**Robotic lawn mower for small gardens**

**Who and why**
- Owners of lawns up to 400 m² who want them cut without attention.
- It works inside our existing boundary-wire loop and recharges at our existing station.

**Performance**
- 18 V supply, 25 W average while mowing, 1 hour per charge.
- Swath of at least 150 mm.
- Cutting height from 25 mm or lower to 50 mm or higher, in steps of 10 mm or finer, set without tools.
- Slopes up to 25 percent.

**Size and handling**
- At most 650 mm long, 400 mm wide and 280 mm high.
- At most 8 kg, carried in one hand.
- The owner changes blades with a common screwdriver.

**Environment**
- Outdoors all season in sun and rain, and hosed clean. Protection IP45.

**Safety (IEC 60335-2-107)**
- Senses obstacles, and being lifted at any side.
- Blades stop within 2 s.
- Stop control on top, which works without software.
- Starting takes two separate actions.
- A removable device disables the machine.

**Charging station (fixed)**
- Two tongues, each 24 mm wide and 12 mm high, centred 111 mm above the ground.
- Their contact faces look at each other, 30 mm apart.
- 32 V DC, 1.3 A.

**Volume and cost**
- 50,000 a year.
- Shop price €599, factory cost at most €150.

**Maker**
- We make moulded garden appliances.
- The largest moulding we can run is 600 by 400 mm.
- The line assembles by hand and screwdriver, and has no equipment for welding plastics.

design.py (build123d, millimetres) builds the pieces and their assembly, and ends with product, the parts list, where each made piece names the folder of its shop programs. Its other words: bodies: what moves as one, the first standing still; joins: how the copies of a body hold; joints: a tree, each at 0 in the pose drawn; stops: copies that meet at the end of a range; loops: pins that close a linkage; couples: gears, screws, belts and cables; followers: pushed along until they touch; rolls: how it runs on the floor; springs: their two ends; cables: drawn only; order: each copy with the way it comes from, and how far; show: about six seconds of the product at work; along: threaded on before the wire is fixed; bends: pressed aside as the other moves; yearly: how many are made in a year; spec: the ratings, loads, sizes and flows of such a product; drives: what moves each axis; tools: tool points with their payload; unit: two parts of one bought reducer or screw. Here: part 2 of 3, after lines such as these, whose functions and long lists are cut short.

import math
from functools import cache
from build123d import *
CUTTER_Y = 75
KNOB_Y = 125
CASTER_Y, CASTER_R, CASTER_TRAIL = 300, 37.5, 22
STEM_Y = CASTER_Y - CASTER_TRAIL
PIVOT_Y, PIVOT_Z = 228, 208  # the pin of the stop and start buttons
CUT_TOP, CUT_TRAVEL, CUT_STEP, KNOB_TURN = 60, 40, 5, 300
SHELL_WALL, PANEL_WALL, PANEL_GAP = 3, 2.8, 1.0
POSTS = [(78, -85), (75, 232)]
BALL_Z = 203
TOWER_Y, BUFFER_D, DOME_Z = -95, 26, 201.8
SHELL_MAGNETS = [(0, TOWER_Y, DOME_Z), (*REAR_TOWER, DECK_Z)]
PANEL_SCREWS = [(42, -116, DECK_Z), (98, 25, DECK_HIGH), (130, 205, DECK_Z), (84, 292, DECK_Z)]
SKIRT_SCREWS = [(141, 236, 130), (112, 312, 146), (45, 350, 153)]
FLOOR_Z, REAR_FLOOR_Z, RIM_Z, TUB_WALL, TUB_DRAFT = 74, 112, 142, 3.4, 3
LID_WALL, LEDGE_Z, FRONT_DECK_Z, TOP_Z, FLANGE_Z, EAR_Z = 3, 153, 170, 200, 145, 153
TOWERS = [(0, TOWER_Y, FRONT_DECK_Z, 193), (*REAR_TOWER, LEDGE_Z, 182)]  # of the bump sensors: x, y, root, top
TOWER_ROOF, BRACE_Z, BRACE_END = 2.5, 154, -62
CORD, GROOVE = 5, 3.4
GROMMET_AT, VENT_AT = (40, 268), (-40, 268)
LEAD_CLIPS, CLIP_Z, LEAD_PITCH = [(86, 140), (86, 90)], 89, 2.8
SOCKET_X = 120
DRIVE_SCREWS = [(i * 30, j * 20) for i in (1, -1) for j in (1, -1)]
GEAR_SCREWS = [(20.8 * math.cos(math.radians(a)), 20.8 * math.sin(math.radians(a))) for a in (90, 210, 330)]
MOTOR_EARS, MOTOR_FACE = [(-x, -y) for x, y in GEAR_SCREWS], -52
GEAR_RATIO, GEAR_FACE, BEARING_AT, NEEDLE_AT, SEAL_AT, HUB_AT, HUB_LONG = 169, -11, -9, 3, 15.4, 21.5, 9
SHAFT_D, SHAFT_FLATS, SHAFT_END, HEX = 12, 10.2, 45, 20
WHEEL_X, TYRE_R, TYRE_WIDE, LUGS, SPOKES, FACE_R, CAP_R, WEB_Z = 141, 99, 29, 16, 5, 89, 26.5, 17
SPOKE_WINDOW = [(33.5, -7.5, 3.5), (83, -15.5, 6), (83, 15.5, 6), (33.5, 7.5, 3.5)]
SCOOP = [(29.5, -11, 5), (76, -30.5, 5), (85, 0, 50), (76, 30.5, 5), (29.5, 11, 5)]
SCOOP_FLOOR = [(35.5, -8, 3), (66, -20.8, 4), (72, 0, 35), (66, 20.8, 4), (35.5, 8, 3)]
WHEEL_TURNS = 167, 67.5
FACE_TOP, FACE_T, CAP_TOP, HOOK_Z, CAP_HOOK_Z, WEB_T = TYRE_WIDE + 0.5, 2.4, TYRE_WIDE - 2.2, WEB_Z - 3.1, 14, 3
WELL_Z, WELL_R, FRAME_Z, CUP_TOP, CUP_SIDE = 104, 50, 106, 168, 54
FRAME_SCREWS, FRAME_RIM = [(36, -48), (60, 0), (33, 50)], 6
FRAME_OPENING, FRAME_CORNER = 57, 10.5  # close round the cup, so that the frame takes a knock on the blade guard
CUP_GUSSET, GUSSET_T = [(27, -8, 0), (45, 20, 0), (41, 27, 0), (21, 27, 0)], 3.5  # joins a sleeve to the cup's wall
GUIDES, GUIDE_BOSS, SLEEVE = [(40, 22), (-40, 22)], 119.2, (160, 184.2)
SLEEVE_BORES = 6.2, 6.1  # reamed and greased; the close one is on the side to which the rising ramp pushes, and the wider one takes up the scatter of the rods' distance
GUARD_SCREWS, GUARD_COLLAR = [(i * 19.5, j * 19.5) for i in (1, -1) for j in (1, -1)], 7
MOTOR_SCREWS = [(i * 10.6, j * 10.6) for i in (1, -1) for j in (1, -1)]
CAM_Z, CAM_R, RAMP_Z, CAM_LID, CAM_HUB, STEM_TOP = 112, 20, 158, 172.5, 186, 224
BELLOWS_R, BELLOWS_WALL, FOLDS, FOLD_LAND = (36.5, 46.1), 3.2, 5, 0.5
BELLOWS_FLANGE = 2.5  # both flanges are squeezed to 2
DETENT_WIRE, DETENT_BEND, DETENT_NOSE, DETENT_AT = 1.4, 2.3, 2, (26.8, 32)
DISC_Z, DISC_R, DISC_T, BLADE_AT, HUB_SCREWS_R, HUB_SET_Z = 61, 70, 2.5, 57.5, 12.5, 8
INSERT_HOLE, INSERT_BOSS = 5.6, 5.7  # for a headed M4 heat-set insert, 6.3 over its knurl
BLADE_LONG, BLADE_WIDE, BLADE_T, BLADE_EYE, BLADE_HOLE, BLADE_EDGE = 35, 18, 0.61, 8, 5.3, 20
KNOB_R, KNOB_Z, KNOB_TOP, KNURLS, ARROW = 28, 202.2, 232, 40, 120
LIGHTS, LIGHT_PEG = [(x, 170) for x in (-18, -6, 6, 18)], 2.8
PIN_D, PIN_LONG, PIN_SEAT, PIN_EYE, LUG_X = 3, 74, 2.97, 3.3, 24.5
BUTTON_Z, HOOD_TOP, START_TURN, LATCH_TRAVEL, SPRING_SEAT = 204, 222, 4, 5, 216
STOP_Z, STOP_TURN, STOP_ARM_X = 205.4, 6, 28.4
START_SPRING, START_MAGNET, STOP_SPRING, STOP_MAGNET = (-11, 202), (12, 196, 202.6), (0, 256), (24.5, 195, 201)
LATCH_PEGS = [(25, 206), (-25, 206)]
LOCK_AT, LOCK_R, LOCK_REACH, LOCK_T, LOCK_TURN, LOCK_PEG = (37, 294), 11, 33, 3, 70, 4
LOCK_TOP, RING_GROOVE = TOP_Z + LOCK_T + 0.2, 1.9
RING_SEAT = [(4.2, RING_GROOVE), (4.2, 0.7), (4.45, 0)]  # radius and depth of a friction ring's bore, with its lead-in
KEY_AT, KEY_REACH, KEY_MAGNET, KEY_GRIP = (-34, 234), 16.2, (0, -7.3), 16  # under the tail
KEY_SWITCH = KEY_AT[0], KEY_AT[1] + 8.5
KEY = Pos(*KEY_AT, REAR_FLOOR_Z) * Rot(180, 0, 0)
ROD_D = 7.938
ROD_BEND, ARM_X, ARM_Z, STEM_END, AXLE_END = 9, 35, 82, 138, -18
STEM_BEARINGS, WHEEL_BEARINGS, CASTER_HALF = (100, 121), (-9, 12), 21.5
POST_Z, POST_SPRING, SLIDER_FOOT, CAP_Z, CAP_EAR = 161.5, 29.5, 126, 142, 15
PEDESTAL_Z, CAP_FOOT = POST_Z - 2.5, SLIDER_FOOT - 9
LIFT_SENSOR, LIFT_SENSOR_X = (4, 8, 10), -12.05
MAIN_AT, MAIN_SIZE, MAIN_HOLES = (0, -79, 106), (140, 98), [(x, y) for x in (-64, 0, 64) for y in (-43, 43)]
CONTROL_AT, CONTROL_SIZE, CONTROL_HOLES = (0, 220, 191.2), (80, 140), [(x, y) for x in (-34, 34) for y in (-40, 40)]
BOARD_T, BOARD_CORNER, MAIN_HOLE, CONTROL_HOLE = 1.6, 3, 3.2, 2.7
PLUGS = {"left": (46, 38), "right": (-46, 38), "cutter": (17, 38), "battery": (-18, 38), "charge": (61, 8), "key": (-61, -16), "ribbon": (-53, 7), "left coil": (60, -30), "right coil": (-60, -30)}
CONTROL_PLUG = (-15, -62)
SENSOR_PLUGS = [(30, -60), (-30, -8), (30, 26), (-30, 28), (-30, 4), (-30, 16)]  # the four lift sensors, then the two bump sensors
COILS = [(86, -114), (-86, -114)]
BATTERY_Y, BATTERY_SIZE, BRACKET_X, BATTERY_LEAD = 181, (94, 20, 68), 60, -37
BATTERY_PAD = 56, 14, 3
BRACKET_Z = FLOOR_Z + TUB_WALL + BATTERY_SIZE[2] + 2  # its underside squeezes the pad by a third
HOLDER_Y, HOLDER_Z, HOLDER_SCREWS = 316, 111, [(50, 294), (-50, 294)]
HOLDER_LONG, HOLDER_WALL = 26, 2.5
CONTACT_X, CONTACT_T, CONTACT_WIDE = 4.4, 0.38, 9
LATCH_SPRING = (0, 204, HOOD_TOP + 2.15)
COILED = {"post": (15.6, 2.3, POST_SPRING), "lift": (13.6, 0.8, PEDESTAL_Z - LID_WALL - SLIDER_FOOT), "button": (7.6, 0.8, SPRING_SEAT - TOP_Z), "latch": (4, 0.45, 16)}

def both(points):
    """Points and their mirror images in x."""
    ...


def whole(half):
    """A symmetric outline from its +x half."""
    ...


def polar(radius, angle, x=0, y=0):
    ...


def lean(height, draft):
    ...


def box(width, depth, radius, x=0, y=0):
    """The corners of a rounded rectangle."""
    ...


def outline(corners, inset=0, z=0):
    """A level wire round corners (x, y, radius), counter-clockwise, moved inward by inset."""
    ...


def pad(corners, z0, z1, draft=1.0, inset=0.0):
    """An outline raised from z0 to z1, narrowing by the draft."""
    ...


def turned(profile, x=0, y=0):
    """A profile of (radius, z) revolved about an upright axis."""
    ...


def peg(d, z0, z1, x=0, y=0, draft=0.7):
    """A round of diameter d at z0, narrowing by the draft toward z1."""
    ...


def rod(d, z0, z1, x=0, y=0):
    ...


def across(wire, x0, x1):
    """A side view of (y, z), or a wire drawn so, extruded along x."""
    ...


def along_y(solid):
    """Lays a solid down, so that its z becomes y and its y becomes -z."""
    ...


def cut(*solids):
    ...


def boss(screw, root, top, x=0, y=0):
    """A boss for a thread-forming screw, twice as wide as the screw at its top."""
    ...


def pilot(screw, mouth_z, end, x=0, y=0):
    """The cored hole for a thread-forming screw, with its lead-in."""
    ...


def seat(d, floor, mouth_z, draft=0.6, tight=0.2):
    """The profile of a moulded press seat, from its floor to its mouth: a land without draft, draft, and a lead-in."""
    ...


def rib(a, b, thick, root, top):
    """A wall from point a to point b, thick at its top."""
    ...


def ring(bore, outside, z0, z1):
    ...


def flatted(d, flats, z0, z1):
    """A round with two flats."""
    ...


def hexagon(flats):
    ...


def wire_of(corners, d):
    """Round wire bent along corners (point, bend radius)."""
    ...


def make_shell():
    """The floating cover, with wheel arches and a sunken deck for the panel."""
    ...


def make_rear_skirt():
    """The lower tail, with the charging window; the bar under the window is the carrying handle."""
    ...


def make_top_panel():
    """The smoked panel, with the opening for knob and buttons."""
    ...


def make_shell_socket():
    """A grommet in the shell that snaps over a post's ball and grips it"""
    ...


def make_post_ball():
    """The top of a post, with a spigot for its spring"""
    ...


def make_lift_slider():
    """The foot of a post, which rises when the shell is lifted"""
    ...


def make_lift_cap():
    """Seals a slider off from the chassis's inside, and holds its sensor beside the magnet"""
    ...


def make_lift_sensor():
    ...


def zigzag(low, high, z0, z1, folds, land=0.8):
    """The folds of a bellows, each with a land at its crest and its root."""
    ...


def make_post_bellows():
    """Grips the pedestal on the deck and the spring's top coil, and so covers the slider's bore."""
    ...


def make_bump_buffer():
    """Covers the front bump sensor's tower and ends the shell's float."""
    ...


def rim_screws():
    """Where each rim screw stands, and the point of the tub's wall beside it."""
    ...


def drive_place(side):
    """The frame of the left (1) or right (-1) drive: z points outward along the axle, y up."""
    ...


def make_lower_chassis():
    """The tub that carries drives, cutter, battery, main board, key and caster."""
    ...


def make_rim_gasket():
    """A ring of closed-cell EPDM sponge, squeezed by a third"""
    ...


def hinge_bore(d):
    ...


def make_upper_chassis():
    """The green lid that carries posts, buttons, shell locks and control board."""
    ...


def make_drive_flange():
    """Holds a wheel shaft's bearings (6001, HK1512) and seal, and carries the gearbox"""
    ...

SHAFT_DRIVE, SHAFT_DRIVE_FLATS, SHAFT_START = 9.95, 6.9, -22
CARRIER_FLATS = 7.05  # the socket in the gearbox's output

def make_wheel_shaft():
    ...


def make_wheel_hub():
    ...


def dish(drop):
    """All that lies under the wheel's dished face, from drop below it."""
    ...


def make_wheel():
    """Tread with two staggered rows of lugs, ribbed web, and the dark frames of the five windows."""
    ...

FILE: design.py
def make_wheel_face():
    """The pale dish with five windows and five scoops; it snaps into the wheel."""
    under = FACE_TOP - FACE_T
    scoop = lambda grow, drop: Rot(0, 0, 180 / SPOKES) * Solid.make_loft([outline(SCOOP, -grow, FACE_TOP - drop), outline(SCOOP_FLOOR, -grow, WEB_Z + 2.2 - drop)], ruled=True)
    hook = turned([(FACE_R - 1.8, under + 1), (FACE_R, under + 1), (FACE_R, under), (FACE_R + 0.13, HOOK_Z), (FACE_R + 0.9, HOOK_Z), (FACE_R + 0.9, HOOK_Z - 0.6), (FACE_R - 0.4, HOOK_Z - 3.4), (FACE_R - 1.6, HOOK_Z - 3.4)]) & pad(box(20, 10.5, 0, FACE_R), under + 1, HOOK_Z - 4)
    trough = scoop(1.4, 2.2) & dish(1)
    with BuildPart() as part:
        add(dish(0))
        cut(dish(FACE_T))
        add(turned([(CAP_R + 0.25, CAP_HOOK_Z + 0.1), (CAP_R + 2.2, CAP_HOOK_Z + 0.1), (CAP_R + 2.3, FACE_TOP - 7), (CAP_R + 0.4, FACE_TOP - 7)]))
        with PolarLocations(0, SPOKES):
            add([trough, Rot(0, 0, 180 / SPOKES) * hook])
            cut(scoop(0, 0), pad(SPOKE_WINDOW, WEB_Z, FACE_TOP, 0))
    return part.part


def make_wheel_cap():
    under, foot = CAP_TOP - 1.8, SOCKET_X + HUB_AT + HUB_LONG - WHEEL_X
    with BuildPart() as part:
        with BuildSketch(Plane.XZ):
            with BuildLine():
                Polyline((0, under + 0.8), (CAP_R - 1.7, under), (CAP_R - 1.5, foot), (CAP_R - 0.2, foot), (CAP_R + 0.75, CAP_HOOK_Z - 0.5), (CAP_R + 0.75, CAP_HOOK_Z), (CAP_R + 0.1, CAP_HOOK_Z), (CAP_R - 0.05, CAP_TOP - 1), (CAP_R - 1.5, CAP_TOP))
                TangentArc((0, CAP_TOP + 0.8), (CAP_R - 1.5, CAP_TOP), tangent=(1, 0))
                Line((0, CAP_TOP + 0.8), (0, under + 0.8))
            make_face()
        revolve()
        with PolarLocations(CAP_R, SPOKES):
            cut(pad(box(12, 18, 0), foot - 1, under - 2, 3))
    return part.part


def motor_ears(z0, z1):
    return [Rot(0, 0, math.degrees(math.atan2(y, x))) * pad(box(9, 8, 2.5, 19.5), z0, z1, 0) - rod(3.1 if z0 < MOTOR_FACE else 3, z0, z1, x, y) for x, y in MOTOR_EARS]


def make_drive_motor():
    with BuildPart() as part:
        add(turned([(0, -109), (16.9, -109), (17.9, -108), (17.9, MOTOR_FACE), (8, MOTOR_FACE), (8, MOTOR_FACE + 2), (2.55, MOTOR_FACE + 2), (2.55, -57), (9.3, -57), (9.3, -102), (2.55, -102), (2.55, -107), (0, -107)]))
        add(motor_ears(MOTOR_FACE - 3, MOTOR_FACE))
    return part.part


def make_drive_rotor():
    with BuildPart() as part:
        add(turned([(0, -106.8), (2.5, -106.8), (2.5, -101.8), (9, -101.8), (9, -57.2), (2.5, -57.2), (2.5, -43), (0, -43)]))
    return part.part


def make_sun_pinion():
    with BuildPart() as part:
        add(ring(5.03, 8, -49, -43))
    return part.part


def make_gearbox():
    with BuildPart() as part:
        add(turned([(8.05, MOTOR_FACE), (16, MOTOR_FACE), (16, GEAR_FACE - 3), (24, GEAR_FACE - 3), (24, GEAR_FACE), (13.93, GEAR_FACE), (13.93, BEARING_AT), (11.5, BEARING_AT), (11.5, -12), (8.05, -12), (8.05, -15), (13.5, -15), (13.5, -49), (8.05, -49)]))
        add(motor_ears(MOTOR_FACE, MOTOR_FACE + 6))
        cut(*(rod(3.2, GEAR_FACE - 3, GEAR_FACE, x, y) for x, y in GEAR_SCREWS))
    return part.part


def make_planet_carrier():
    with BuildPart() as part:
        add(turned([(4.2, -48.8), (13.2, -48.8), (13.2, -15.2), (8, -15.2), (8, -12.4), (0, -12.4), (0, -42), (4.2, -42)]))
        cut(flatted(SHAFT_DRIVE + 0.05, CARRIER_FLATS, SHAFT_START - 0.5, -12))
    return part.part


CASTER_ARM = [((0, 0, STEM_END), 0), ((0, 0, ARM_Z), ROD_BEND), ((ARM_X, 0, ARM_Z), ROD_BEND), ((ARM_X, CASTER_TRAIL, CASTER_R), ROD_BEND), ((AXLE_END, CASTER_TRAIL, CASTER_R), 0)]
CASTER_THREADS = [(CASTER_ARM[0][0], Vector(0, 0, -1), 11.5), (CASTER_ARM[-1][0], Vector(1, 0, 0), 10.5)]


def make_caster_arm():
    with BuildPart() as part:
        add(wire_of(CASTER_ARM, ROD_D))
    return part.part


def caster_section(inset, z0):
    """Half of the caster wheel's rounded section, or the room that lies inset inside it."""
    corners = [(0, z0, 0), (CASTER_R - inset, z0, 0), (CASTER_R - inset - 1.6, CASTER_HALF - 0.7 * inset, 14 - inset), (0, CASTER_HALF - 0.7 * inset, 0)]
    return Solid.revolve(Plane.XZ * Face(outline(corners)), 360, Axis.Z)


def make_caster_hub():
    """The half of the caster wheel that holds two 608 bearings."""
    low, high = WHEEL_BEARINGS
    with BuildPart() as part:
        add(caster_section(0, 0))
        cut(caster_section(3.6, 0))
        add([peg(27.4, CASTER_HALF - 1, low), turned([(33.9, 0), (35.6, 0), (35.6, -2.9), (36.1, -2.9), (36.1, -3.3), (35.2, -5), (34, -5)])])
        cut(turned([(0, low), *seat(22, low + 7, low, 1.5)[::-1], (9.7, low + 7), (9.55, 5), (9.7, high), *seat(22, high, CASTER_HALF, 1.5), (0, CASTER_HALF)]))
    return part.part


def make_caster_cover():
    with BuildPart() as part:
        add(caster_section(0, 0))
        cut(caster_section(3.6, 0), turned([(0, 0), (35.7, 0), (35.7, 2.85), (36.15, 2.85), (36.15, 3.35), (35.3, 5.2), (0, 5.2)]))
    return part.part


def make_caster_cap():
    with BuildPart() as part:
        add(turned([(13.5, 0), (15.8, 0), (15.6, 16), (12, 21), (0, 21), (0, 19), (11, 19), (13.35, 15.3)]))
    return part.part


CAM_Y = KNOB_Y - CUTTER_Y
CAM_PEG, PEG_R, PEG_D = 120, 15.75, 5  # where the cam's stop peg stands at the highest cut


def make_cutter_frame():
    """Clamps the bellows on the well, and carries guide rods, cam and detent"""
    top = FRAME_Z + 3
    plan = whole([(42, -55, 8), (68, -5, 20), (66, 38, 10), (40, 89, 8)])
    clear = math.degrees(2 * math.asin(PEG_D / 2 / PEG_R))
    stops = [polar(PEG_R, a, 0, CAM_Y) for a in (CAM_PEG - clear, CAM_PEG + KNOB_TURN + clear)]
    detent = DETENT_AT[0], CAM_Y + DETENT_AT[1]
    wire_z = CAM_Z + 1.5 - DETENT_WIRE / 2
    with BuildPart() as part:
        add(pad(plan, FRAME_Z, top + FRAME_RIM))
        cut(pad(plan, top + FRAME_RIM + 1, top, 1, 2))
        add([peg(11.4, top - 1, GUIDE_BOSS, x, y) for x, y in GUIDES] + [peg(14, top - 1, CAM_Z, 0, CAM_Y), peg(10, CAM_Z, CAM_Z + 8, 0, CAM_Y, 0.5)])
        add([rod(PEG_D, top, CAM_Z - 0.4, *at) for at in stops] + [rib(*stops, 3, top - 1, CAM_Z - 0.4)])
        add([boss(2.9, top - 1, wire_z, *detent), peg(4, top - 1, wire_z + 2.5, detent[0] + DETENT_BEND + DETENT_WIRE / 2 + 2, detent[1] - 10, 0.5)])
        cut(pad(box(FRAME_OPENING, FRAME_OPENING, FRAME_CORNER), FRAME_Z, top, 0), peg(6.4, FRAME_Z, CAM_Z + 6, 0, CAM_Y), pilot(2.9, wire_z, FRAME_Z, *detent))
        cut(*(rod(4.6, FRAME_Z, top, x, y) for x, y in both(FRAME_SCREWS)), *(turned([(0, top), *seat(6, top, GUIDE_BOSS, tight=0.07), (0, GUIDE_BOSS)], x, y) for x, y in GUIDES))
    return part.part


def make_motor_cup():
    """Carries the cutter motor, slides on the guide rods, and rests on the cam by its finger"""
    plan, grow, (low, high) = box(CUP_SIDE, CUP_SIDE, 9), -0.8, SLEEVE
    finger = outline([(-2, -CUP_TOP, 0), (2, -CUP_TOP, 0), (1.85, -RAMP_Z, 1.8), (-1.85, -RAMP_Z, 1.8)], z=CUP_SIDE / 2)
    gusset = pad(CUP_GUSSET, CUP_TOP, CUP_TOP - GUSSET_T)
    with BuildPart() as part:
        add(pad(plan, FLOOR_Z, CUP_TOP, grow))
        add([gusset, gusset.mirror(Plane.YZ)] + [peg(11.4, CUP_TOP, end, x, y) for x, y in GUIDES for end in SLEEVE])
        add(along_y(Solid.extrude(Face(finger), (0, 0, CAM_Y - 13 - CUP_SIDE / 2))))
        cut(pad(plan, FLOOR_Z + 3, CUP_TOP + 1, grow, 2.5))
        add([boss(2.9, FLOOR_Z + 2, FLOOR_Z + 12, x, y) for x, y in GUARD_SCREWS])
        cut(rod(19.2, FLOOR_Z, FLOOR_Z + 3), ring(35.6, 41, FLOOR_Z + 1.5, FLOOR_Z + 3), *(rod(3.4, FLOOR_Z, FLOOR_Z + 3, x, y) for x, y in MOTOR_SCREWS), *(pilot(2.9, FLOOR_Z, FLOOR_Z + 10, x, y) for x, y in GUARD_SCREWS))
        cut(*(turned([(0, low), (3.6, low), (d / 2, low + 0.6), (d / 2, high - 0.6), (3.6, high), (0, high)], x, y) for (x, y), d in zip(GUIDES, SLEEVE_BORES)))
    return part.part


def keyed(solid, flats, z0, z1, grow):
    """A round with two unequal flats from z0 up, so that its mate goes on one way only."""
    return solid - [pad(box(6, 20, 0, math.copysign(abs(x) + 3 + grow, x)), z0, z1 + 1, -0.6) for x in flats]


def cam_hub(grow=0.0):
    return keyed(peg(16.4 + 2 * grow, CAM_Z + 2, CAM_HUB), (6.45, -6.9), CAM_LID, CAM_HUB, grow)


def cam_stem(grow=0.0):
    return keyed(peg(12.3 + 2 * grow, CAM_HUB, STEM_TOP, draft=0.65), (4.7, -5), STEM_TOP - 20, STEM_TOP, grow)


def ramp(root, edge):
    """A curved wall from the height root to a helical edge, which falls from the height edge by the cutter's travel."""
    sections = []
    for turn in range(-12, KNOB_TURN + 13, 12):
        z = edge - CUT_TRAVEL * turn / KNOB_TURN
        taper = lean(z - root, 0.7)
        foot = 1.5 * taper * (1 - 2 * turn / KNOB_TURN)
        sections.append(Wire.make_polygon([(14, foot, root), (17.5, foot, root), (17.5 - taper, 0, z), (14 + taper, 0, z)]).rotate(Axis.Z, -90 - turn))
    return Solid.make_loft(sections)


def make_height_cam():
    """A notched disc with the ramp that lifts the motor cup's finger, and the knob's stem"""
    with BuildPart() as part:
        with BuildSketch(Plane.XY.offset(CAM_Z)):
            Circle(CAM_R)
            with Locations([polar(CAM_R + 1.6, -KNOB_TURN * step / CUT_TRAVEL) for step in range(0, CUT_TRAVEL + 1, CUT_STEP)]):
                Circle(3.2, mode=Mode.SUBTRACT)
        extrude(amount=3)
        add([ramp(CAM_Z + 2, RAMP_Z - 0.3), cam_hub(), cam_stem(), rod(PEG_D, CAM_Z - 2.6, CAM_Z, *polar(PEG_R, CAM_PEG))])
        cut(turned([(0, CAM_Z), (5.6, CAM_Z), (5.15, CAM_Z + 0.6), (4.4, 181), (3.1, 185), (2.75, STEM_TOP - 2.5), (0, STEM_TOP - 2.5)]))
    return part.part


def make_cam_top():
    """The ramp that pushes the finger down against the bellows. It is keyed on the cam, and the upper chassis keeps it there"""
    with BuildPart() as part:
        add([rod(37, CAM_LID, CAM_LID + 2.8), peg(19.8, CAM_LID + 1, CAM_HUB), ramp(CAM_LID + 1, CUP_TOP + 1.5)])
        cut(cam_hub(-0.03) & rod(20, CAM_LID, CAM_HUB))
    return part.part


def detent_corners():
    """The detent spring in the cam's frame: a hairpin round its screw, a long leg, and a nose that lies in a notch."""
    x, y = DETENT_AT
    tip = CAM_R - 1.6 + DETENT_WIRE / 2 - DETENT_NOSE * (math.sqrt(2) - 1)
    corners = [(x + DETENT_BEND, y - 13, 0), (x + DETENT_BEND, y + DETENT_BEND, DETENT_BEND), (x - DETENT_BEND, y + DETENT_BEND, DETENT_BEND), (x - DETENT_BEND, x - DETENT_BEND - tip, DETENT_NOSE), (tip, 0, DETENT_NOSE), (tip + 5, -5, 0)]
    return [((a, b, 0), radius) for a, b, radius in corners]


def make_detent_spring():
    with BuildPart() as part:
        add(wire_of(detent_corners(), DETENT_WIRE))
    return part.part


def make_cutter_bellows():
    low, high, (root, crest) = FLOOR_Z + 0.2, WELL_Z, BELLOWS_R
    outside, inside = (zigzag(root + wall, crest + wall, low, high, FOLDS, FOLD_LAND) for wall in (BELLOWS_WALL, 0))
    with BuildPart() as part:
        add(turned([(22, low - BELLOWS_FLANGE), (root + BELLOWS_WALL, low - BELLOWS_FLANGE), *outside, (WELL_R + 4, high), (WELL_R + 4, high + BELLOWS_FLANGE), (root, high + BELLOWS_FLANGE), *inside[::-1], (22, low)]))
        cut(*(rod(6, low - 3, low + 1, x, y) for x, y in GUARD_SCREWS))
    return part.part

def make_blade_guard():
    """The roof over the blades; it clamps the bellows under the cup. A collar round the hub keeps it flat between its screws"""
    top = FLOOR_Z - 2
    with BuildPart() as part:
        add(turned([(21, top), (21, top - 2.5), (21.1, top - GUARD_COLLAR), (23.2, top - GUARD_COLLAR), (23.4, top - 2.5), (87.5, top - 2.5), (89.5, top - 4.5), (90, DISC_Z), (92.4, DISC_Z), (92, top - 3.5), (88.5, top)]))
        add([rod(5.8, top, FLOOR_Z, x, y) for x, y in GUARD_SCREWS])
        with PolarLocations(0, 12, 15):
            add(rib((36, 0), (88, 0), 1.6, top - 1, top - 3.2))
        cut(*(rod(3.2, top - 3, FLOOR_Z, x, y) for x, y in GUARD_SCREWS))
    return part.part


def make_cutter_motor():
    with BuildPart() as part:
        add(turned([(4.05, -1.5), (9.5, -1.5), (9.5, 0), (21.5, 0), (22.5, 1), (22.5, 53), (21.5, 54), (0, 54), (0, 52), (4.05, 52), (4.05, 46), (11.3, 46), (11.3, 8), (4.05, 8)]))
        cut(*(rod(3, 0, 7, x, y) for x, y in MOTOR_SCREWS))
    return part.part


def make_cutter_rotor():
    with BuildPart() as part:
        add(turned([(0, -15), (3.5, -15), (3.99, -14.5), (3.99, 8.1), (11, 8.1), (11, 45.9), (4, 45.9), (4, 51.8), (0, 51.8)]))
        cut(pad(box(4, 10, 0, 5.3), -8, -2.5, 0))
    return part.part


SPINDLE_D, HUB_SCREWS = 8, (60, 180, 300)
CUTTER_HUB = [(6.5, -2), (7, -1.5), (7, 0), (17.5, 0), (17.5, 5.5), (8, 5.5), (8, 11), (7.5, 11.5)]


def make_cutter_hub():
    with BuildPart() as part:
        add(turned([(SPINDLE_D / 2, CUTTER_HUB[0][1]), *CUTTER_HUB, (SPINDLE_D / 2, CUTTER_HUB[-1][1])]))
        with PolarLocations(HUB_SCREWS_R, len(HUB_SCREWS), HUB_SCREWS[0]):
            cut(rod(3, 0, 5.5))
        cut(Pos(0, 0, HUB_SET_Z) * Rot(0, 90, 0) * rod(4, 0, 9))
    return part.part


def make_blade_disc():
    """Carries three blades on M4 inserts, whose heads bear on its bosses from above."""
    with BuildPart() as part:
        add(turned([(7.05, 0), (DISC_R - 1, 0), (DISC_R, 1), (DISC_R - 0.1, 6), (DISC_R - 2.1, 6), (DISC_R - 2.2, DISC_T), (7.05, DISC_T)]))
        with PolarLocations(0, 3):
            add([peg(11.4, 1, INSERT_BOSS, BLADE_AT), rib((33, 0), (DISC_R - 1, 0), 1.6, 1, 5), rib(polar(33, 60), polar(DISC_R - 1, 60), 1.6, 1, 5)])
            cut(rod(INSERT_HOLE, 0, INSERT_BOSS, BLADE_AT), rod(3.4, 0, DISC_T, *polar(HUB_SCREWS_R, 60)))
    return part.part


BLADE_CORNER, BLADE_LAND = 0.5, 0.05


def make_blade():
    half, bevel = BLADE_WIDE / 2, BLADE_T / math.tan(math.radians(BLADE_EDGE))
    with BuildPart() as part:
        with BuildSketch():
            with Locations((BLADE_LONG / 2 - BLADE_EYE, 0)):
                RectangleRounded(BLADE_LONG, BLADE_WIDE, BLADE_CORNER)
            Circle(BLADE_HOLE / 2, mode=Mode.SUBTRACT)
        extrude(amount=BLADE_T)
        cut(*(across([(side * half, BLADE_LAND), (side * (half - bevel), BLADE_T + BLADE_LAND), (side * half, 1)], -BLADE_LONG, BLADE_LONG) for side in (1, -1)))
    return part.part


BLADE_SCREW = [(0, -3.3), (3.9, -3.3), (4.5, -2.7), (4.5, -1.1), (2.5, -1.1), (2.5, 0), (1.55, 0), (1.55, 1.2), (2, 1.2), (2, 6), (0, 6)]
SCREW_SLOT = 1.2, -3.3, -2.2


def make_blade_screw():
    with BuildPart() as part:
        add(turned(BLADE_SCREW))
        cut(pad(box(12, SCREW_SLOT[0], 0), *SCREW_SLOT[1:], 0))
    return part.part


def knurl(z0, z1, rows):
    """The knob's band of diamond points."""
    step, rise, faces = 180 / KNURLS, (z1 - z0) / rows, []
    at = lambda j, k, r: (*polar(r - 0.02 * k * rise, (j % (2 * KNURLS)) * step), z0 + k * rise)
    for k in range(rows + 1):
        for j in range(k % 2, 2 * KNURLS, 2):
            foot = [at(j + a, k + b, KNOB_R - 0.8) for a, b in ((-1, 0), (0, -1), (1, 0), (0, 1)) if 0 <= k + b <= rows]
            faces += [Face(Wire.make_polygon([a, b, at(j, k, KNOB_R)])) for a, b in zip(foot, foot[1:] + foot[:1])] if len(foot) == 4 else [Face(Wire.make_polygon(foot))]
    faces += [Face(Wire.make_polygon([at(j, k, KNOB_R - 0.8) for j in range((k + 1) % 2, 2 * KNURLS, 2)])) for k in (0, rows)]
    return Solid(Shell(faces))


KNURL_Z = 205, 221


def make_height_knob():
    low, high = KNURL_Z
    crush_ribs = [Rot(0, 0, angle) * pad(box(1.4, 16, 0), CAM_HUB, KNOB_TOP, 0) for angle in (0, 90)]
    with BuildPart() as part:
        with BuildSketch(Plane.XZ):
            with BuildLine():
                Polyline((0, KNOB_TOP), (0, KNOB_Z), (KNOB_R, KNOB_Z), (KNOB_R - 0.05, low - 1), (KNOB_R - 1.1, low - 0.5), (KNOB_R - 1.4, high), (KNOB_R - 1.5, high + 5.5))
                ThreePointArc((KNOB_R - 1.5, high + 5.5), (KNOB_R - 2.7, high + 8.4), (KNOB_R - 5.2, KNOB_TOP - 1.2))
                Polyline((KNOB_R - 5.2, KNOB_TOP - 1.2), (KNOB_R - 5.6, KNOB_TOP - 1.6), (KNOB_R - 6, KNOB_TOP - 1))
                TangentArc((0, KNOB_TOP), (KNOB_R - 6, KNOB_TOP - 1), tangent=(1, 0))
            make_face()
        revolve()
        add(knurl(low, high, 8))
        cut(turned([(8, KNOB_Z), (KNOB_R - 3.2, KNOB_Z), (KNOB_R - 3.9, high + 5), (KNOB_R - 6, KNOB_TOP - 3.6), (8.4, KNOB_TOP - 2.5), (8.1, STEM_TOP - 19), (0, STEM_TOP - 19), (0, KNOB_Z)]))
        cut(cam_stem(0.02) - crush_ribs, cam_stem(-0.1), peg(8.6, STEM_TOP - 1, KNOB_TOP - 2.4))
        cut(Rot(0, 0, ARROW) * pad([(0, -3, 2.4), (20, -3, 0.6), (20, 3, 0.6), (0, 3, 2.4)], KNOB_TOP + 1, KNOB_TOP - 1.2, 5))
    return part.part


def make_scale_plate():
    with BuildPart() as part:
        with BuildSketch():
            with Locations((0, 6)):
                RectangleRounded(88, 98, 10)
            Circle(6.4, mode=Mode.SUBTRACT)
            with Locations([(x, y - KNOB_Y) for x, y in LIGHTS]):
                Circle(1.6, mode=Mode.SUBTRACT)
        extrude(amount=1.6)
        with BuildSketch(Plane.XY.offset(1.6)):
            with PolarLocations(KNOB_R + 7, CUT_TRAVEL // CUT_STEP + 1, ARROW, KNOB_TURN, endpoint=True):
                SlotOverall(7, 1.4)
        extrude(amount=-0.4, mode=Mode.SUBTRACT)
    return part.part


def make_light_guide():
    with BuildPart() as part:
        add(pad(box(44, 6, 2, 0, LIGHTS[0][1]), -2, 0, 0))
        add([peg(LIGHT_PEG, 0, LID_WALL + 1.6, x, y, 0.5) for x, y in LIGHTS])
    return part.part


def spring_seat(at, roof, root):
    """The seat for a button's spring, which hangs inside it, and its core."""
    return [peg(8.4, root, SPRING_SEAT, *at), peg(5.9, SPRING_SEAT, SPRING_SEAT - 2.5, *at, 5)], peg(3, SPRING_SEAT - 2.5, roof, *at)


def make_stop_button():
    """Its arms reach on under the start button and hold two magnets on the deck; pressing lifts them off their sensors"""
    def form(inset):
        tilted = lambda corners, y, z, shrink: Pos(0, y, z) * Rot(-17, 0, 0) * outline(corners, shrink)
        return Solid.make_loft([outline(box(72, 40, 9, 0, 260), inset, STOP_Z), tilted(box(67, 36, 7), 259.5, 216 - inset / 3, inset), tilted(box(56, 29, 4), 259, 220.5 - inset, inset / 2)], ruled=True)

    solids, hole = spring_seat(STOP_SPRING, 217.5, 223)
    lever, brim = STOP_MAGNET[1], STOP_Z + 2
    with BuildPart() as part:
        add(form(0))
        for x in (STOP_ARM_X, -STOP_ARM_X):
            add([pad(box(3.2, 27, 0, x, PIVOT_Y + 2.5), STOP_Z, PIVOT_Z + 4), pad(box(3.2, PIVOT_Y - lever, 0, x, (PIVOT_Y + lever) / 2), STOP_Z, brim)])
            add(pad(box(3.2, PIVOT_Y + 5 - lever, 0, x, (PIVOT_Y + 5 + lever) / 2), STOP_Z, STOP_Z - 3))
        add([pad(box(9, 9, 2.5, x, y), STOP_Z, end) for x, y, _ in both([STOP_MAGNET]) for end in (TOP_Z, brim)])
        cut(form(2.2) - solids)
        cut(hinge_bore(PIN_EYE), hole, *(turned([(0, z), *seat(6, z, brim, tight=-0.15), (0, brim)], x, y) for x, y, z in both([STOP_MAGNET])))
    return part.part


START_PLAN = box(73, 52, 10, 0, 212)


def make_start_button():
    """The hood in front of the stop button; it can be pressed only with its latch slid back."""
    plan, roof = START_PLAN, HOOD_TOP - 2.4
    (solids, hole), (*magnet, face) = spring_seat(START_SPRING, roof - 0.5, roof + 1), START_MAGNET
    with BuildPart() as part:
        add(pad(plan, BUTTON_Z, HOOD_TOP, 5))
        cut(pad(plan, BUTTON_Z, roof, 5, 2.2))
        add([*solids, peg(9, roof + 1, face, *magnet), rib((-1.9, 221), (1.9, 221), 2, HOOD_TOP - 1, HOOD_TOP + 3.8)] + [pad(box(10, 2.2, 0, x, 236.9), BUTTON_Z, TOP_Z) for x in (14, -14)])
        cut(*(pad(box(5, 14, 0, x, 237), BUTTON_Z - 1, PIVOT_Z + 6, 3) for x in (STOP_ARM_X, -STOP_ARM_X)), hinge_bore(PIN_EYE), hole)
        cut(rod(6.15, face, face + 3, *magnet), peg(4.8, face + 3, roof - 0.5, *magnet))
        cut(*(pad(box(5.7, 5.5 + LATCH_TRAVEL, 2.7, x, y + LATCH_TRAVEL / 2), roof, HOOD_TOP, 0) for x, y in LATCH_PEGS), pad(box(7, 4.4 + LATCH_TRAVEL, 1, 0, 196 + LATCH_TRAVEL / 2), roof, HOOD_TOP, 0))
    return part.part


def make_start_latch():
    plan, roof, foot = box(69, 40, 8.5, 0, 207.5), HOOD_TOP + 5, HOOD_TOP - 2.6

    def form(inset):
        cap = pad(plan, HOOD_TOP, HOOD_TOP + 3, 3, inset) + pad(plan, HOOD_TOP + 3, roof + 2.2 - 1.1 * inset, 38, inset + lean(3, 3))
        return cap - pad(box(36, 24, 3, 0, 186), HOOD_TOP + 2 - 1.5 * inset, roof + 3, -38, -0.1 * inset)

    outside, room = form(0), form(2)
    with BuildPart() as part:
        add(outside)
        cut(room)
        add([peg(5.5, roof + 1, foot, x, y, 0.5) for x, y in LATCH_PEGS] + [pad(box(6, 3.2, 1, 0, 196.2), HOOD_TOP + 1, 210.2)])
        add([rib((-3.5, 203), (3.5, 203), 2, roof + 1, HOOD_TOP + 0.2)] + [rib((x, 203), (x, 215), 1.3, roof + 1, HOOD_TOP + 0.2) for x in (3, -3)])
        cut(*(pilot(2.9, foot, roof + 0.3, x, y) for x, y in LATCH_PEGS))
    return part.part


def make_safety_key():
    """Turned on, its magnet faces the reed switch and the washer keeps its rim; turned off, its notch lets it out"""
    lug = lambda angle, high: Rot(0, 0, angle) * pad(box(8, 4, 1.99, 12.5), 0, high, 0)
    with BuildPart() as part:
        add(turned([(0, -4.5), (2.5, -4.5), (3, -4), (3.05, 0), (13, 0), (13, 2.5), (10.5, 2.5), (10, 3.6), (0, 3.6)]))
        cut(rod(9.4, 0, 3.6, 0, -KEY_REACH))
        add([lug(163.4, 2.4), lug(293.6, 3.4), pad(box(3.2, 19, 1.5), 3, KEY_GRIP, 1.5)])
        cut(rod(6.15, 0, 2, *KEY_MAGNET), peg(2.6, -4.5, 1))
    return part.part


def make_shell_lock():
    """A turn button on the lid. Its arm lies over the shell's ledge, clear of it by the shell's lift; swung forward, it lets the shell off."""
    with BuildPart() as part:
        with BuildSketch():
            Circle(LOCK_R)
            SlotCenterPoint((LOCK_REACH / 2, 0), (LOCK_REACH - 7, 0), 14)
            SlotArc(Edge.make_circle(LOCK_R, start_angle=180 - LOCK_TURN / 2, end_angle=180 + LOCK_TURN / 2), LOCK_PEG + 0.05, mode=Mode.SUBTRACT)
        extrude(amount=LOCK_T)
        add(pad(box(LOCK_REACH - 8, 2.8, 1.3, LOCK_REACH / 2 + 2), LOCK_T - 1, LOCK_T + 3.5, 2))
        cut(rod(6.3, 0, LOCK_T), turned([(0, RING_GROOVE), *RING_SEAT, (0, 0)]))
    return part.part


def make_button_pin():
    """Knurled where it sits in one of the deck's lugs"""
    with BuildPart() as part:
        add(turned([(0, 0), (PIN_D / 2 - 0.3, 0), (PIN_D / 2, 0.3), (PIN_D / 2, PIN_LONG - 0.3), (PIN_D / 2 - 0.3, PIN_LONG), (0, PIN_LONG)]))
    return part.part


BRACKET_PLAN = box(BATTERY_SIZE[0] + 9, 26.4, 4)


def make_battery_bracket():
    """Holds the pack down; the lead lies in a slot that is open to the front"""
    half, top = BATTERY_SIZE[0] / 2, BRACKET_Z
    with BuildPart() as part:
        add([pad(BRACKET_PLAN, FRAME_Z, top + 2.4, 2), pad(box(2 * BRACKET_X + 14, 16, 6), FRAME_Z, FRAME_Z + 3)])
        cut(pad(box(2 * half + 4.2, 40, 0), FRAME_Z, top - 8, 2), pad(box(2 * half + 4.2, 23.2, 2), FRAME_Z, top, 2))
        cut(*(rod(4.6, FRAME_Z, FRAME_Z + 3, x) for x in (BRACKET_X, -BRACKET_X)), pad(box(8, 24, 3.9, BATTERY_LEAD, -8), top + 3, top - 9))
    return part.part


def make_battery():
    width, thick, high = BATTERY_SIZE
    with BuildPart() as part:
        with BuildSketch():
            with GridLocations((width - thick) / 4, 0, 5, 1):
                Circle(thick / 2)
        extrude(amount=high)
    return part.part


def make_battery_pad():
    with BuildPart() as part:
        Box(*BATTERY_PAD, align=(Align.CENTER, Align.CENTER, Align.MAX))
    return part.part


def holder_mouths():
    return [pad(box(29.4, 20, 1.5, x), 0, HOLDER_LONG, -0.7) for x in (27.6, -27.6)]


def make_contact_holder():
    """Along z, which is the mower's y: a closed nose between two mouths for the station's tongues, and two ears under the tub. The contacts give way into the nose."""
    ear, nose = HOLDER_Z - REAR_FLOOR_Z + 1.5, HOLDER_LONG - HOLDER_WALL
    with BuildPart() as part:
        add(pad(box(90, 25, 4), 0, HOLDER_LONG))
        add([solid for x, y in HOLDER_SCREWS for solid in (pad(box(15, 3, 0, x, ear), 0, y - HOLDER_Y - 6, 0.5), pad(box(13.5, 3, 0, math.copysign(50.75, x), ear), 0, 8, 0.5))])
        cut(*holder_mouths(), pad(box(21, 20, 1.5), 0, nose, 0.7), pad(box(28, CONTACT_WIDE + 1.2, 0), 0, nose, 0.7), pad(box(1.2, 30, 0), HOLDER_LONG, HOLDER_LONG - 0.5, 10))
        add([boss(2.2, nose + 1, 0, x) for x in (CONTACT_X, -CONTACT_X)] + [rib((x, -10.5), (x, 10.5), 1.2, nose + 1, 1) for x in (CONTACT_X, -CONTACT_X)])
        cut(*(pilot(2.2, 0, 8, x) for x in (CONTACT_X, -CONTACT_X)), *(pad(box(3.8, 6, 0, x, ear), y - HOLDER_Y - 7, y - HOLDER_Y + 1.9) for x, y in HOLDER_SCREWS))
    return part.part


CONTACT_BEND, CONTACT_HOLE = 1.2, 2.4
CONTACT = [(-2.9, -CONTACT_T / 2), (10.2, -CONTACT_T / 2), (10.2, 6), (11.9, 15.5), (8.1, 22.3)]  # its middle line, from the screw to the free tip, which the nose shields


def make_charging_contact():
    """A free leaf. The station's tongue pushes its crest 1.5 aside, with about 2 N"""
    with BuildPart() as part:
        with BuildSketch(Plane.XZ):
            with BuildLine():
                path = FilletPolyline(*CONTACT, radius=CONTACT_BEND + CONTACT_T / 2)
                offset(path, CONTACT_T / 2, kind=Kind.INTERSECTION)
            make_face()
        extrude(amount=CONTACT_WIDE / 2, both=True)
        cut(rod(CONTACT_HOLE, -1, 1))
    return part.part


def board(size, holes, hole_d, pins=()):
    with BuildPart() as part:
        with BuildSketch():
            RectangleRounded(*size, BOARD_CORNER)
            with Locations(holes):
                Circle(hole_d / 2, mode=Mode.SUBTRACT)
        extrude(amount=BOARD_T)
        for at in pins:
            cut(rod(1.7, 0, BOARD_T, *at))
    return part.part


def make_main_board():
    x, y = PLUGS["battery"]
    return board(MAIN_SIZE, MAIN_HOLES, MAIN_HOLE, [(x + k * 3.96, y) for k in (-1, 0, 1)])  # the pins of a JST VH header


def make_control_board():
    return board(CONTROL_SIZE, CONTROL_HOLES, CONTROL_HOLE)


def pan_screw(d, length, head, high, point):
    """A pan-head screw with a six-lobe or cross drive; its origin is under the head."""
    with BuildPart() as part:
        add(turned([(0, -length), (d * (0.1 if point else 0.38), -length), (d / 2, -length + d * (0.8 if point else 0.12)), (d / 2, 0), (head / 2, 0), (head / 2, 0.55 * high), (0.32 * head, high), (0, high)]))
        with BuildSketch(Plane.XY.offset(high)):
            RegularPolygon(0.24 * head, 6)
        extrude(amount=-0.55 * high, mode=Mode.SUBTRACT)
    return part.part


def make_tapping_screw(d, length):
    return pan_screw(d, length, 1.9 * d, 0.83 * d, True)


def make_machine_screw(length):
    return pan_screw(3, length, 5.6, 2.4, False)


def make_set_screw():
    with BuildPart() as part:
        add(turned([(0, -5), (1.55, -5), (2, -4.5), (2, 0), (0, 0)]))
        cut(pad([(x, y, 0) for x, y, _ in hexagon(2)], -2, 0, 0))
    return part.part


def make_lock_nut(d, flats, high, total):
    with BuildPart() as part:
        add([pad([(x, y, 0) for x, y, _ in hexagon(flats)], 0, high, 0), peg(0.94 * flats, high, total, draft=20)])
        cut(rod(d, 0, total))
    return part.part


def make_ring(bore, outside, high):
    """A washer, spacer, seal or bearing ring, standing on z = 0."""
    with BuildPart() as part:
        add(ring(bore, outside, 0, high))
    return part.part


def make_insert():
    """Drawn to the root of its knurl, whose crests melt into the disc"""
    with BuildPart() as part:
        add([ring(4, INSERT_HOLE + 0.04, 0, INSERT_BOSS), ring(4, 7.1, INSERT_BOSS, INSERT_BOSS + 0.8)])
    return part.part


def make_round(d, high, edge):
    """A dowel, magnet or potted module, standing on z = 0."""
    with BuildPart() as part:
        add(turned([(0, 0), (d / 2 - edge, 0), (d / 2, edge), (d / 2, high - edge), (d / 2 - edge, high), (0, high)]))
    return part.part


def make_o_ring(bore, cord):
    with BuildPart() as part:
        Torus((bore + cord) / 2, cord / 2)
    return part.part


def make_coil_spring(outside, wire, length):
    return make_ring(outside - 2 * wire, outside, length)


def make_grommet():
    with BuildPart() as part:
        add(turned([(0, -2), (5.2, -2), (6.5, 0), (5.6, 0), (5.6, TUB_WALL - 0.3), (7, TUB_WALL - 0.3), (6, TUB_WALL + 2), (0, TUB_WALL + 2)]))
        cut(*(rod(2, -2, TUB_WALL + 2, side * LEAD_PITCH / 2) for side in (1, -1)))
    return part.part


def make_vent():
    with BuildPart() as part:
        add(turned([(0, -5), (6, -5), (7, -4), (7, 0), (3.2, 0), (3.2, TUB_WALL), (3.6, TUB_WALL), (2.6, 6), (1.8, 6), (1.8, -2), (0, -2)]))
    return part.part


def make_plug(width, depth, high):
    """A board socket with its keyed plug."""
    with BuildPart() as part:
        add([pad(box(width, depth, 0), 0, 0.7 * high, 0), pad(box(width - 1.6, depth - 1.6, 0), 0, high, 0), pad(box(2.4, 1.2, 0, 0, depth / 2 - 0.6), 0, 0.9 * high, 0)])
    return part.part


UPSIDE_DOWN = Rot(180, 0, 0)
DRIVES = [drive_place(side) for side in (1, -1)]
WHEELS = [place * Rot(0, 0, turn) for place, turn in zip(DRIVES, WHEEL_TURNS)]
TYRES = [place * Pos(0, 0, WHEEL_X - SOCKET_X) for place in WHEELS]
CUTTER, KNOB, STEM = Pos(0, CUTTER_Y), Pos(0, KNOB_Y), Pos(0, STEM_Y)
CASTER = Pos(0, CASTER_Y, CASTER_R) * Rot(0, 90, 0)
BLADES = [CUTTER * Rot(0, 0, angle) * Pos(BLADE_AT, 0) for angle in (0, 120, 240)]
HUB = CUTTER * Pos(0, 0, DISC_Z + DISC_T)
HOLDER = Pos(0, HOLDER_Y, HOLDER_Z) * Rot(-90, 0, 0)
CONTACTS = [HOLDER * Rot(0, 0, angle) * Pos(CONTACT_X, 0) for angle in (0, 180)]
ON_MAIN = {name: Pos(MAIN_AT) * Pos(x, y, BOARD_T) for name, (x, y) in PLUGS.items()}
UNDER_CONTROL = Pos(CONTROL_AT) * Pos(CONTROL_PLUG) * UPSIDE_DOWN
CASTER_BEARINGS = [STEM * Pos(0, 0, z) for z in STEM_BEARINGS] + [CASTER * Pos(0, 0, z) for z in WHEEL_BEARINGS]
ON_CONTROL = [Pos(CONTROL_AT) * Pos(at) * UPSIDE_DOWN for at in SENSOR_PLUGS]
CAPS = [Pos(x, y) * Rot(0, 0, 0 if x > 0 else 180) for x, y in both(POSTS)]
LOCKS = [Pos(x, y, TOP_Z) * Rot(0, 0, 0 if x > 0 else 180) for x, y in both([LOCK_AT])]
FLOOR_TOP, REAR_FLOOR_TOP, BUMP_SENSOR = FLOOR_Z + TUB_WALL, REAR_FLOOR_Z + TUB_WALL, (14.2, 6, 0.5)
BUMP_SENSORS = [(x, y, top - TOWER_ROOF - BUMP_SENSOR[1]) for x, y, _, top in TOWERS]

if __name__ == "__main__":
    long_screw, drive_screw, shell_screw = make_tapping_screw(4.2, 16), make_tapping_screw(4.2, 13), make_tapping_screw(3.5, 13)
    small_screw, guard_screw, short_screw, machine_screw = make_tapping_screw(2.9, 9.5), make_tapping_screw(2.9, 13), make_tapping_screw(2.9, 8), make_machine_screw(8)
    socket, ball, slider, boot, post_spring = make_shell_socket(), make_post_ball(), make_lift_slider(), make_post_bellows(), make_coil_spring(*COILED["post"])
    lift_spring, lift_plate, lift_cap = make_coil_spring(*COILED["lift"]), make_ring(3.7, 15, 1.5), make_lift_cap()
    flange, shaft, hub, wheel, face, cap = make_drive_flange(), make_wheel_shaft(), make_wheel_hub(), make_wheel(), make_wheel_face(), make_wheel_cap()
    motor, rotor, gearbox, carrier = make_drive_motor(), make_drive_rotor(), make_gearbox(), make_planet_carrier()
    blade, blade_screw, contact, button_spring = make_blade(), make_blade_screw(), make_charging_contact(), make_coil_spring(*COILED["button"])
    collar_ring, collar_screw, small_washer = make_ring(8, 12, 7), make_set_screw(), make_ring(3.2, 9, 0.8)
    rim_screw, tiny_screw, lock, friction_ring = make_tapping_screw(4.2, 22), make_tapping_screw(2.2, 6.5), make_shell_lock(), make_o_ring(5.8, 1.5)
    assembly = Compound(children=[
        Location() * make_lower_chassis(),  # Lower chassis-1
        Location() * make_upper_chassis(),  # Upper chassis-1
        Pos(0, 0, RIM_Z - GROOVE + CORD / 2) * make_rim_gasket(),  # Rim gasket-1
        *[Pos(*at, EAR_Z) * rim_screw for at, _ in rim_screws()],  # Chassis screw
        Pos(*GROMMET_AT, REAR_FLOOR_Z) * make_grommet(),  # Grommet-1
        Pos(*VENT_AT, REAR_FLOOR_Z) * make_vent(),  # Breather-1
        Location() * make_shell(),  # Shell-1
        Location() * make_rear_skirt(),  # Rear skirt-1
        Location() * make_top_panel(),  # Top panel-1
        *[Pos(x, y, z - SHELL_WALL) * UPSIDE_DOWN * shell_screw for x, y, z in both(PANEL_SCREWS)],  # Panel screw
        *[Pos(x, y - 2.4, z) * Rot(90, 0, 0) * shell_screw for x, y, z in both(SKIRT_SCREWS)],  # Skirt screw
        *[Pos(at) * make_round(10, 3, 0.2) for at in SHELL_MAGNETS],  # Shell magnet
        *[Pos(x, y, BALL_Z) * socket for x, y in both(POSTS)],  # Shell socket
        *[Pos(x, y, BALL_Z) * ball for x, y in both(POSTS)],  # Post ball
        *[Pos(x, y, POST_Z) * post_spring for x, y in both(POSTS)],  # Post spring
        *[Pos(x, y, LEDGE_Z) * boot for x, y in both(POSTS)],  # Post bellows
        *[Pos(x, y, POST_Z) * slider for x, y in both(POSTS)],  # Lift slider
        *[Pos(x, y, SLIDER_FOOT) * lift_spring for x, y in both(POSTS)],  # Lift spring
        *[Pos(x, y, SLIDER_FOOT - 1.5) * lift_plate for x, y in both(POSTS)],  # Lift plate
        *[Pos(x, y, SLIDER_FOOT - 3.5) * make_ring(3.7, 12, 2) for x, y in both(POSTS)],  # Lift magnet
        *[Pos(x, y, SLIDER_FOOT - 3.5) * UPSIDE_DOWN * shell_screw for x, y in both(POSTS)],  # Plate screw
        *[place * lift_cap for place in CAPS],  # Lift cap
        *[Pos(x, y, CAP_Z + 0.58) * make_o_ring(16, 1.5) for x, y in both(POSTS)],  # Cap seal
        *[Pos(x, y + ear, CAP_Z - 2.2) * UPSIDE_DOWN * small_screw for x, y in both(POSTS) for ear in (CAP_EAR, -CAP_EAR)],  # Cap screw
        *[place * Pos(LIFT_SENSOR_X, 0, CAP_FOOT) * make_lift_sensor() for place in CAPS],  # Lift sensor
        Pos(0, TOWER_Y, FRONT_DECK_Z) * make_bump_buffer(),  # Bump buffer-1
        *[Pos(at) * make_round(*BUMP_SENSOR) for at in BUMP_SENSORS],  # Bump sensor
        *[place * lock for place in LOCKS],  # Shell lock
        *[place * Pos(0, 0, RING_GROOVE / 2) * friction_ring for place in LOCKS],  # Lock ring
        *[place * Pos(0, 0, LOCK_TOP - TOP_Z) * small_washer for place in LOCKS],  # Lock washer
        *[place * Pos(0, 0, LOCK_TOP - TOP_Z + 0.8) * small_screw for place in LOCKS],  # Lock screw
        *[place * flange for place in DRIVES],  # Drive flange
        *[place * Pos(0, 0, 0.5) * make_o_ring(51, 2) for place in DRIVES],  # Flange seal
        *[place * Pos(x, y, 4) * drive_screw for place in DRIVES for x, y in DRIVE_SCREWS],  # Flange screw
        *[place * motor for place in DRIVES],  # Drive motor
        *[place * rotor for place in DRIVES],  # Drive rotor
        *[place * make_sun_pinion() for place in DRIVES],  # Sun pinion
        *[place * Pos(x, y, MOTOR_FACE - 3) * UPSIDE_DOWN * machine_screw for place in DRIVES for x, y in MOTOR_EARS],  # Adapter screw
        *[place * gearbox for place in DRIVES],  # Gearbox
        *[place * carrier for place in WHEELS],  # Planet carrier
        *[place * Pos(x, y, GEAR_FACE - 3) * UPSIDE_DOWN * guard_screw for place in DRIVES for x, y in GEAR_SCREWS],  # Gearbox screw
        *[place * Pos(0, 0, BEARING_AT) * make_ring(17.2, 28, 8) for place in DRIVES],  # Wheel bearing outer
        *[place * Pos(0, 0, BEARING_AT) * make_ring(SHAFT_D, 17.1, 8) for place in DRIVES],  # Wheel bearing inner
        *[place * Pos(0, 0, NEEDLE_AT) * make_ring(15.04, 21, 12) for place in DRIVES],  # Needle bearing
        *[place * Pos(0, 0, BEARING_AT + 8) * make_ring(SHAFT_D, 15, HUB_AT - BEARING_AT - 8) for place in DRIVES],  # Needle race
        *[place * Pos(0, 0, SEAL_AT) * make_ring(14.7, 24, 5) for place in DRIVES],  # Shaft seal
        *[place * shaft for place in WHEELS],  # Wheel shaft
        *[place * Pos(0, 0, HUB_AT) * hub for place in WHEELS],  # Wheel hub
        *[place * wheel for place in TYRES],  # Wheel
        *[place * face for place in TYRES],  # Wheel face
        *[place * cap for place in TYRES],  # Wheel cap
        *[place * Pos(0, 0, HUB_AT + HUB_LONG) * make_ring(10.5, 30, 2.5) for place in WHEELS],  # Wheel washer
        *[place * Pos(0, 0, HUB_AT + HUB_LONG + 2.5) * make_lock_nut(10, 16, 8.4, 11.4) for place in WHEELS],  # Wheel nut
        CUTTER * make_cutter_frame(),  # Cutter frame-1
        *[CUTTER * Pos(x, y, FRAME_Z + 3) * long_screw for x, y in both(FRAME_SCREWS)],  # Frame screw
        *[CUTTER * Pos(x, y, FRAME_Z + 3) * make_round(6, 80, 0.6) for x, y in GUIDES],  # Guide rod
        KNOB * make_height_cam(),  # Height cam-1
        KNOB * make_cam_top(),  # Cam top-1
        KNOB * Pos(0, 0, CAM_Z + 1.5) * make_detent_spring(),  # Detent spring-1
        KNOB * Pos(*DETENT_AT, CAM_Z + 1.5 + DETENT_WIRE / 2) * short_screw,  # Detent screw-1
        KNOB * make_height_knob(),  # Height knob-1
        KNOB * Pos(0, 0, TOP_Z - 1.3) * make_o_ring(11.5, 2),  # Knob seal-1
        KNOB * Pos(0, 0, TOP_Z) * make_scale_plate(),  # Scale plate-1
        CUTTER * make_motor_cup(),  # Motor cup-1
        CUTTER * make_cutter_bellows(),  # Cutter bellows-1
        CUTTER * make_blade_guard(),  # Blade guard-1
        *[CUTTER * Pos(x, y, FLOOR_Z - 4.5) * UPSIDE_DOWN * guard_screw for x, y in GUARD_SCREWS],  # Guard screw
        CUTTER * Pos(0, 0, FLOOR_Z + 2.5) * make_o_ring(36, 2),  # Motor seal-1

        CUTTER * Pos(0, 0, FLOOR_Z + 3) * make_cutter_motor(),  # Cutter motor-1
        CUTTER * Pos(0, 0, FLOOR_Z + 3) * make_cutter_rotor(),  # Cutter rotor-1
        *[CUTTER * Pos(x, y, FLOOR_Z) * UPSIDE_DOWN * machine_screw for x, y in MOTOR_SCREWS],  # Motor screw
        HUB * make_cutter_hub(),  # Cutter hub-1
        HUB * Pos(8.3, 0, HUB_SET_Z) * Rot(0, 90, 0) * collar_screw,  # Hub screw-1
        CUTTER * Pos(0, 0, DISC_Z) * make_blade_disc(),  # Blade disc-1
        *[CUTTER * Pos(*polar(HUB_SCREWS_R, angle), DISC_Z) * UPSIDE_DOWN * machine_screw for angle in HUB_SCREWS],  # Disc screw
        *[place * Pos(0, 0, DISC_Z) * make_insert() for place in BLADES],  # Blade insert
        *[place * Pos(0, 0, CUT_TOP) * blade for place in BLADES],  # Blade
        *[place * Pos(0, 0, DISC_Z) * blade_screw for place in BLADES],  # Blade screw
        STEM * make_caster_arm(),  # Caster arm-1
        *[place * make_ring(12.6, 22, 7) for place in CASTER_BEARINGS],  # Caster bearing outer
        *[place * make_ring(8, 12.5, 7) for place in CASTER_BEARINGS],  # Caster bearing inner
        *[place * Pos(0, 0, 7) * make_ring(8.2, 12, 14) for place in CASTER_BEARINGS[::2]],  # Caster spacer
        *[place * collar_ring for place in (CASTER_BEARINGS[0] * Pos(0, 0, -7), CASTER_BEARINGS[3] * Pos(0, 0, 7))],  # Caster collar
        *[place * make_lock_nut(8, 13, 6.8, 9.2) for place in (CASTER_BEARINGS[1] * Pos(0, 0, 7), CASTER_BEARINGS[2] * UPSIDE_DOWN)],  # Caster nut
        CASTER * make_caster_hub(),  # Caster hub-1
        CASTER * UPSIDE_DOWN * make_caster_cover(),  # Caster cover-1
        STEM * Pos(0, 0, 120) * make_caster_cap(),  # Caster cap-1
        Location() * make_stop_button(),  # Stop button-1
        Location() * make_start_button(),  # Start button-1
        Location() * make_start_latch(),  # Start latch-1
        Pos(-PIN_LONG / 2, PIVOT_Y, PIVOT_Z) * Rot(0, 90, 0) * make_button_pin(),  # Button pin-1
        *[Pos(*at, TOP_Z) * button_spring for at in (STOP_SPRING, START_SPRING)],  # Button spring
        *[Pos(at) * make_round(6, 3, 0.2) for at in (*both([STOP_MAGNET]), START_MAGNET)],  # Button magnet
        Pos(LATCH_SPRING) * Rot(-90, 0, 0) * make_coil_spring(*COILED["latch"]),  # Latch spring-1
        *[Pos(x, y, HOOD_TOP - 3.4) * small_washer for x, y in LATCH_PEGS],  # Latch washer
        *[Pos(x, y, HOOD_TOP - 3.4) * UPSIDE_DOWN * short_screw for x, y in LATCH_PEGS],  # Latch screw
        KEY * make_safety_key(),  # Safety key-1
        KEY * Pos(KEY_MAGNET) * make_round(6, 2, 0.2),  # Key magnet-1
        KEY * Pos(0, 0, -1) * friction_ring,  # Key ring-1
        KEY * Pos(-KEY_REACH, 0, 2.7) * small_washer,  # Key washer-1
        KEY * Pos(-KEY_REACH, 0, 3.5) * short_screw,  # Key screw-1
        Pos(*KEY_SWITCH, REAR_FLOOR_TOP) * make_round(6, 20, 0.5),  # Key switch-1
        Pos(0, 0, TOP_Z - LID_WALL) * make_light_guide(),  # Light guide-1
        Pos(CONTROL_AT) * make_control_board(),  # Control board-1
        *[Pos(CONTROL_AT) * Pos(x, y) * UPSIDE_DOWN * tiny_screw for x, y in CONTROL_HOLES],  # Control screw
        Pos(MAIN_AT) * make_main_board(),  # Main board-1
        *[Pos(MAIN_AT) * Pos(x, y, BOARD_T) * small_screw for x, y in MAIN_HOLES],  # Board screw
        *[ON_MAIN[name] * make_plug(22.4, 5.8, 9.8) for name in ("left", "right")],  # Motor plug
        ON_MAIN["cutter"] * make_plug(15.7, 7.4, 17.6),  # Cutter plug-1
        ON_MAIN["battery"] * make_plug(11.8, 8.5, 16.5),  # Battery plug-1
        *[ON_MAIN[name] * make_plug(7.4, 5.8, 9.8) for name in ("charge", "left coil", "right coil", "key")],  # Lead plug
        *[place * make_plug(12.4, 5.8, 9.8) for place in ON_CONTROL],  # Sensor plug
        *[place * make_plug(25.4, 8.9, 14) for place in (ON_MAIN["ribbon"], UNDER_CONTROL)],  # Ribbon plug
        *[Pos(x, y, FLOOR_TOP) * make_round(12, 25, 1) for x, y in COILS],  # Loop coil
        Pos(0, BATTERY_Y, FLOOR_TOP) * make_battery(),  # Battery-1
        Pos(0, BATTERY_Y, BRACKET_Z) * make_battery_pad(),  # Battery pad-1
        Pos(0, BATTERY_Y) * make_battery_bracket(),  # Battery bracket-1
        *[Pos(x, BATTERY_Y, FRAME_Z + 3) * long_screw for x in (BRACKET_X, -BRACKET_X)],  # Bracket screw
        HOLDER * make_contact_holder(),  # Contact holder-1
        *[Pos(x, y, REAR_FLOOR_Z - 3) * UPSIDE_DOWN * shell_screw for x, y in HOLDER_SCREWS],  # Holder screw
        *[place * contact for place in CONTACTS],  # Charging contact
        *[place * Pos(0, 0, -CONTACT_T) * UPSIDE_DOWN * tiny_screw for place in CONTACTS],  # Contact screw
    ])


def made(name, material, finish, **more):
    return {name: {"folder": name.lower().replace(" ", "_"), "material": material, "finish": finish, **more}}


def bought(names, kind, **more):
    return {name: {"bought": kind, **more} for name in names.split(", ")}


def copies(name, last, first=1):
    return [f"{name}-{k}" for k in range(first, last + 1)]


def nth(k, names):
    return [f"{name}-{k}" for name in names.split(", ")]


def put(names, way, travel):
    return {"put": [names] if isinstance(names, str) else names, "from": list(way), "travel": travel}


def hinge(name, on, moves, at, axis, **more):
    return {"name": name, "type": "hinge", "on": on, "moves": moves, "at": list(at), "axis": list(axis), **more}


def thread(male, d, pitch, start, end):
    return {"male": male, "d": d, "pitch": pitch, "from": list(start), "to": list(end)}


def cable(d, finish, *points):
    """A cable through points; a point is on the chassis unless it begins with another body's name."""
    bodies = [p[0] if isinstance(p[0], str) else "chassis" for p in points]
    spots = [Vector(p[-3:]) for p in points]
    ways = [(spots[min(k + 1, len(spots) - 1)] - spot).normalized() + (spot - spots[k - 1]).normalized() if 0 < k < len(spots) - 1 else spots[1] - spot if k == 0 else spot - spots[-2] for k, spot in enumerate(spots)]
    return {"d": d, "finish": finish, "through": [[on, list(spot), list(way.normalized())] for on, spot, way in zip(bodies, spots, ways)]}


def into(name, high=9.8, rise=8):
    """The last two points of a cable that comes down into a plug on the main board."""
    x, y, z = ON_MAIN[name].position
    return (x, y, z + high + rise), (x, y, z + high)
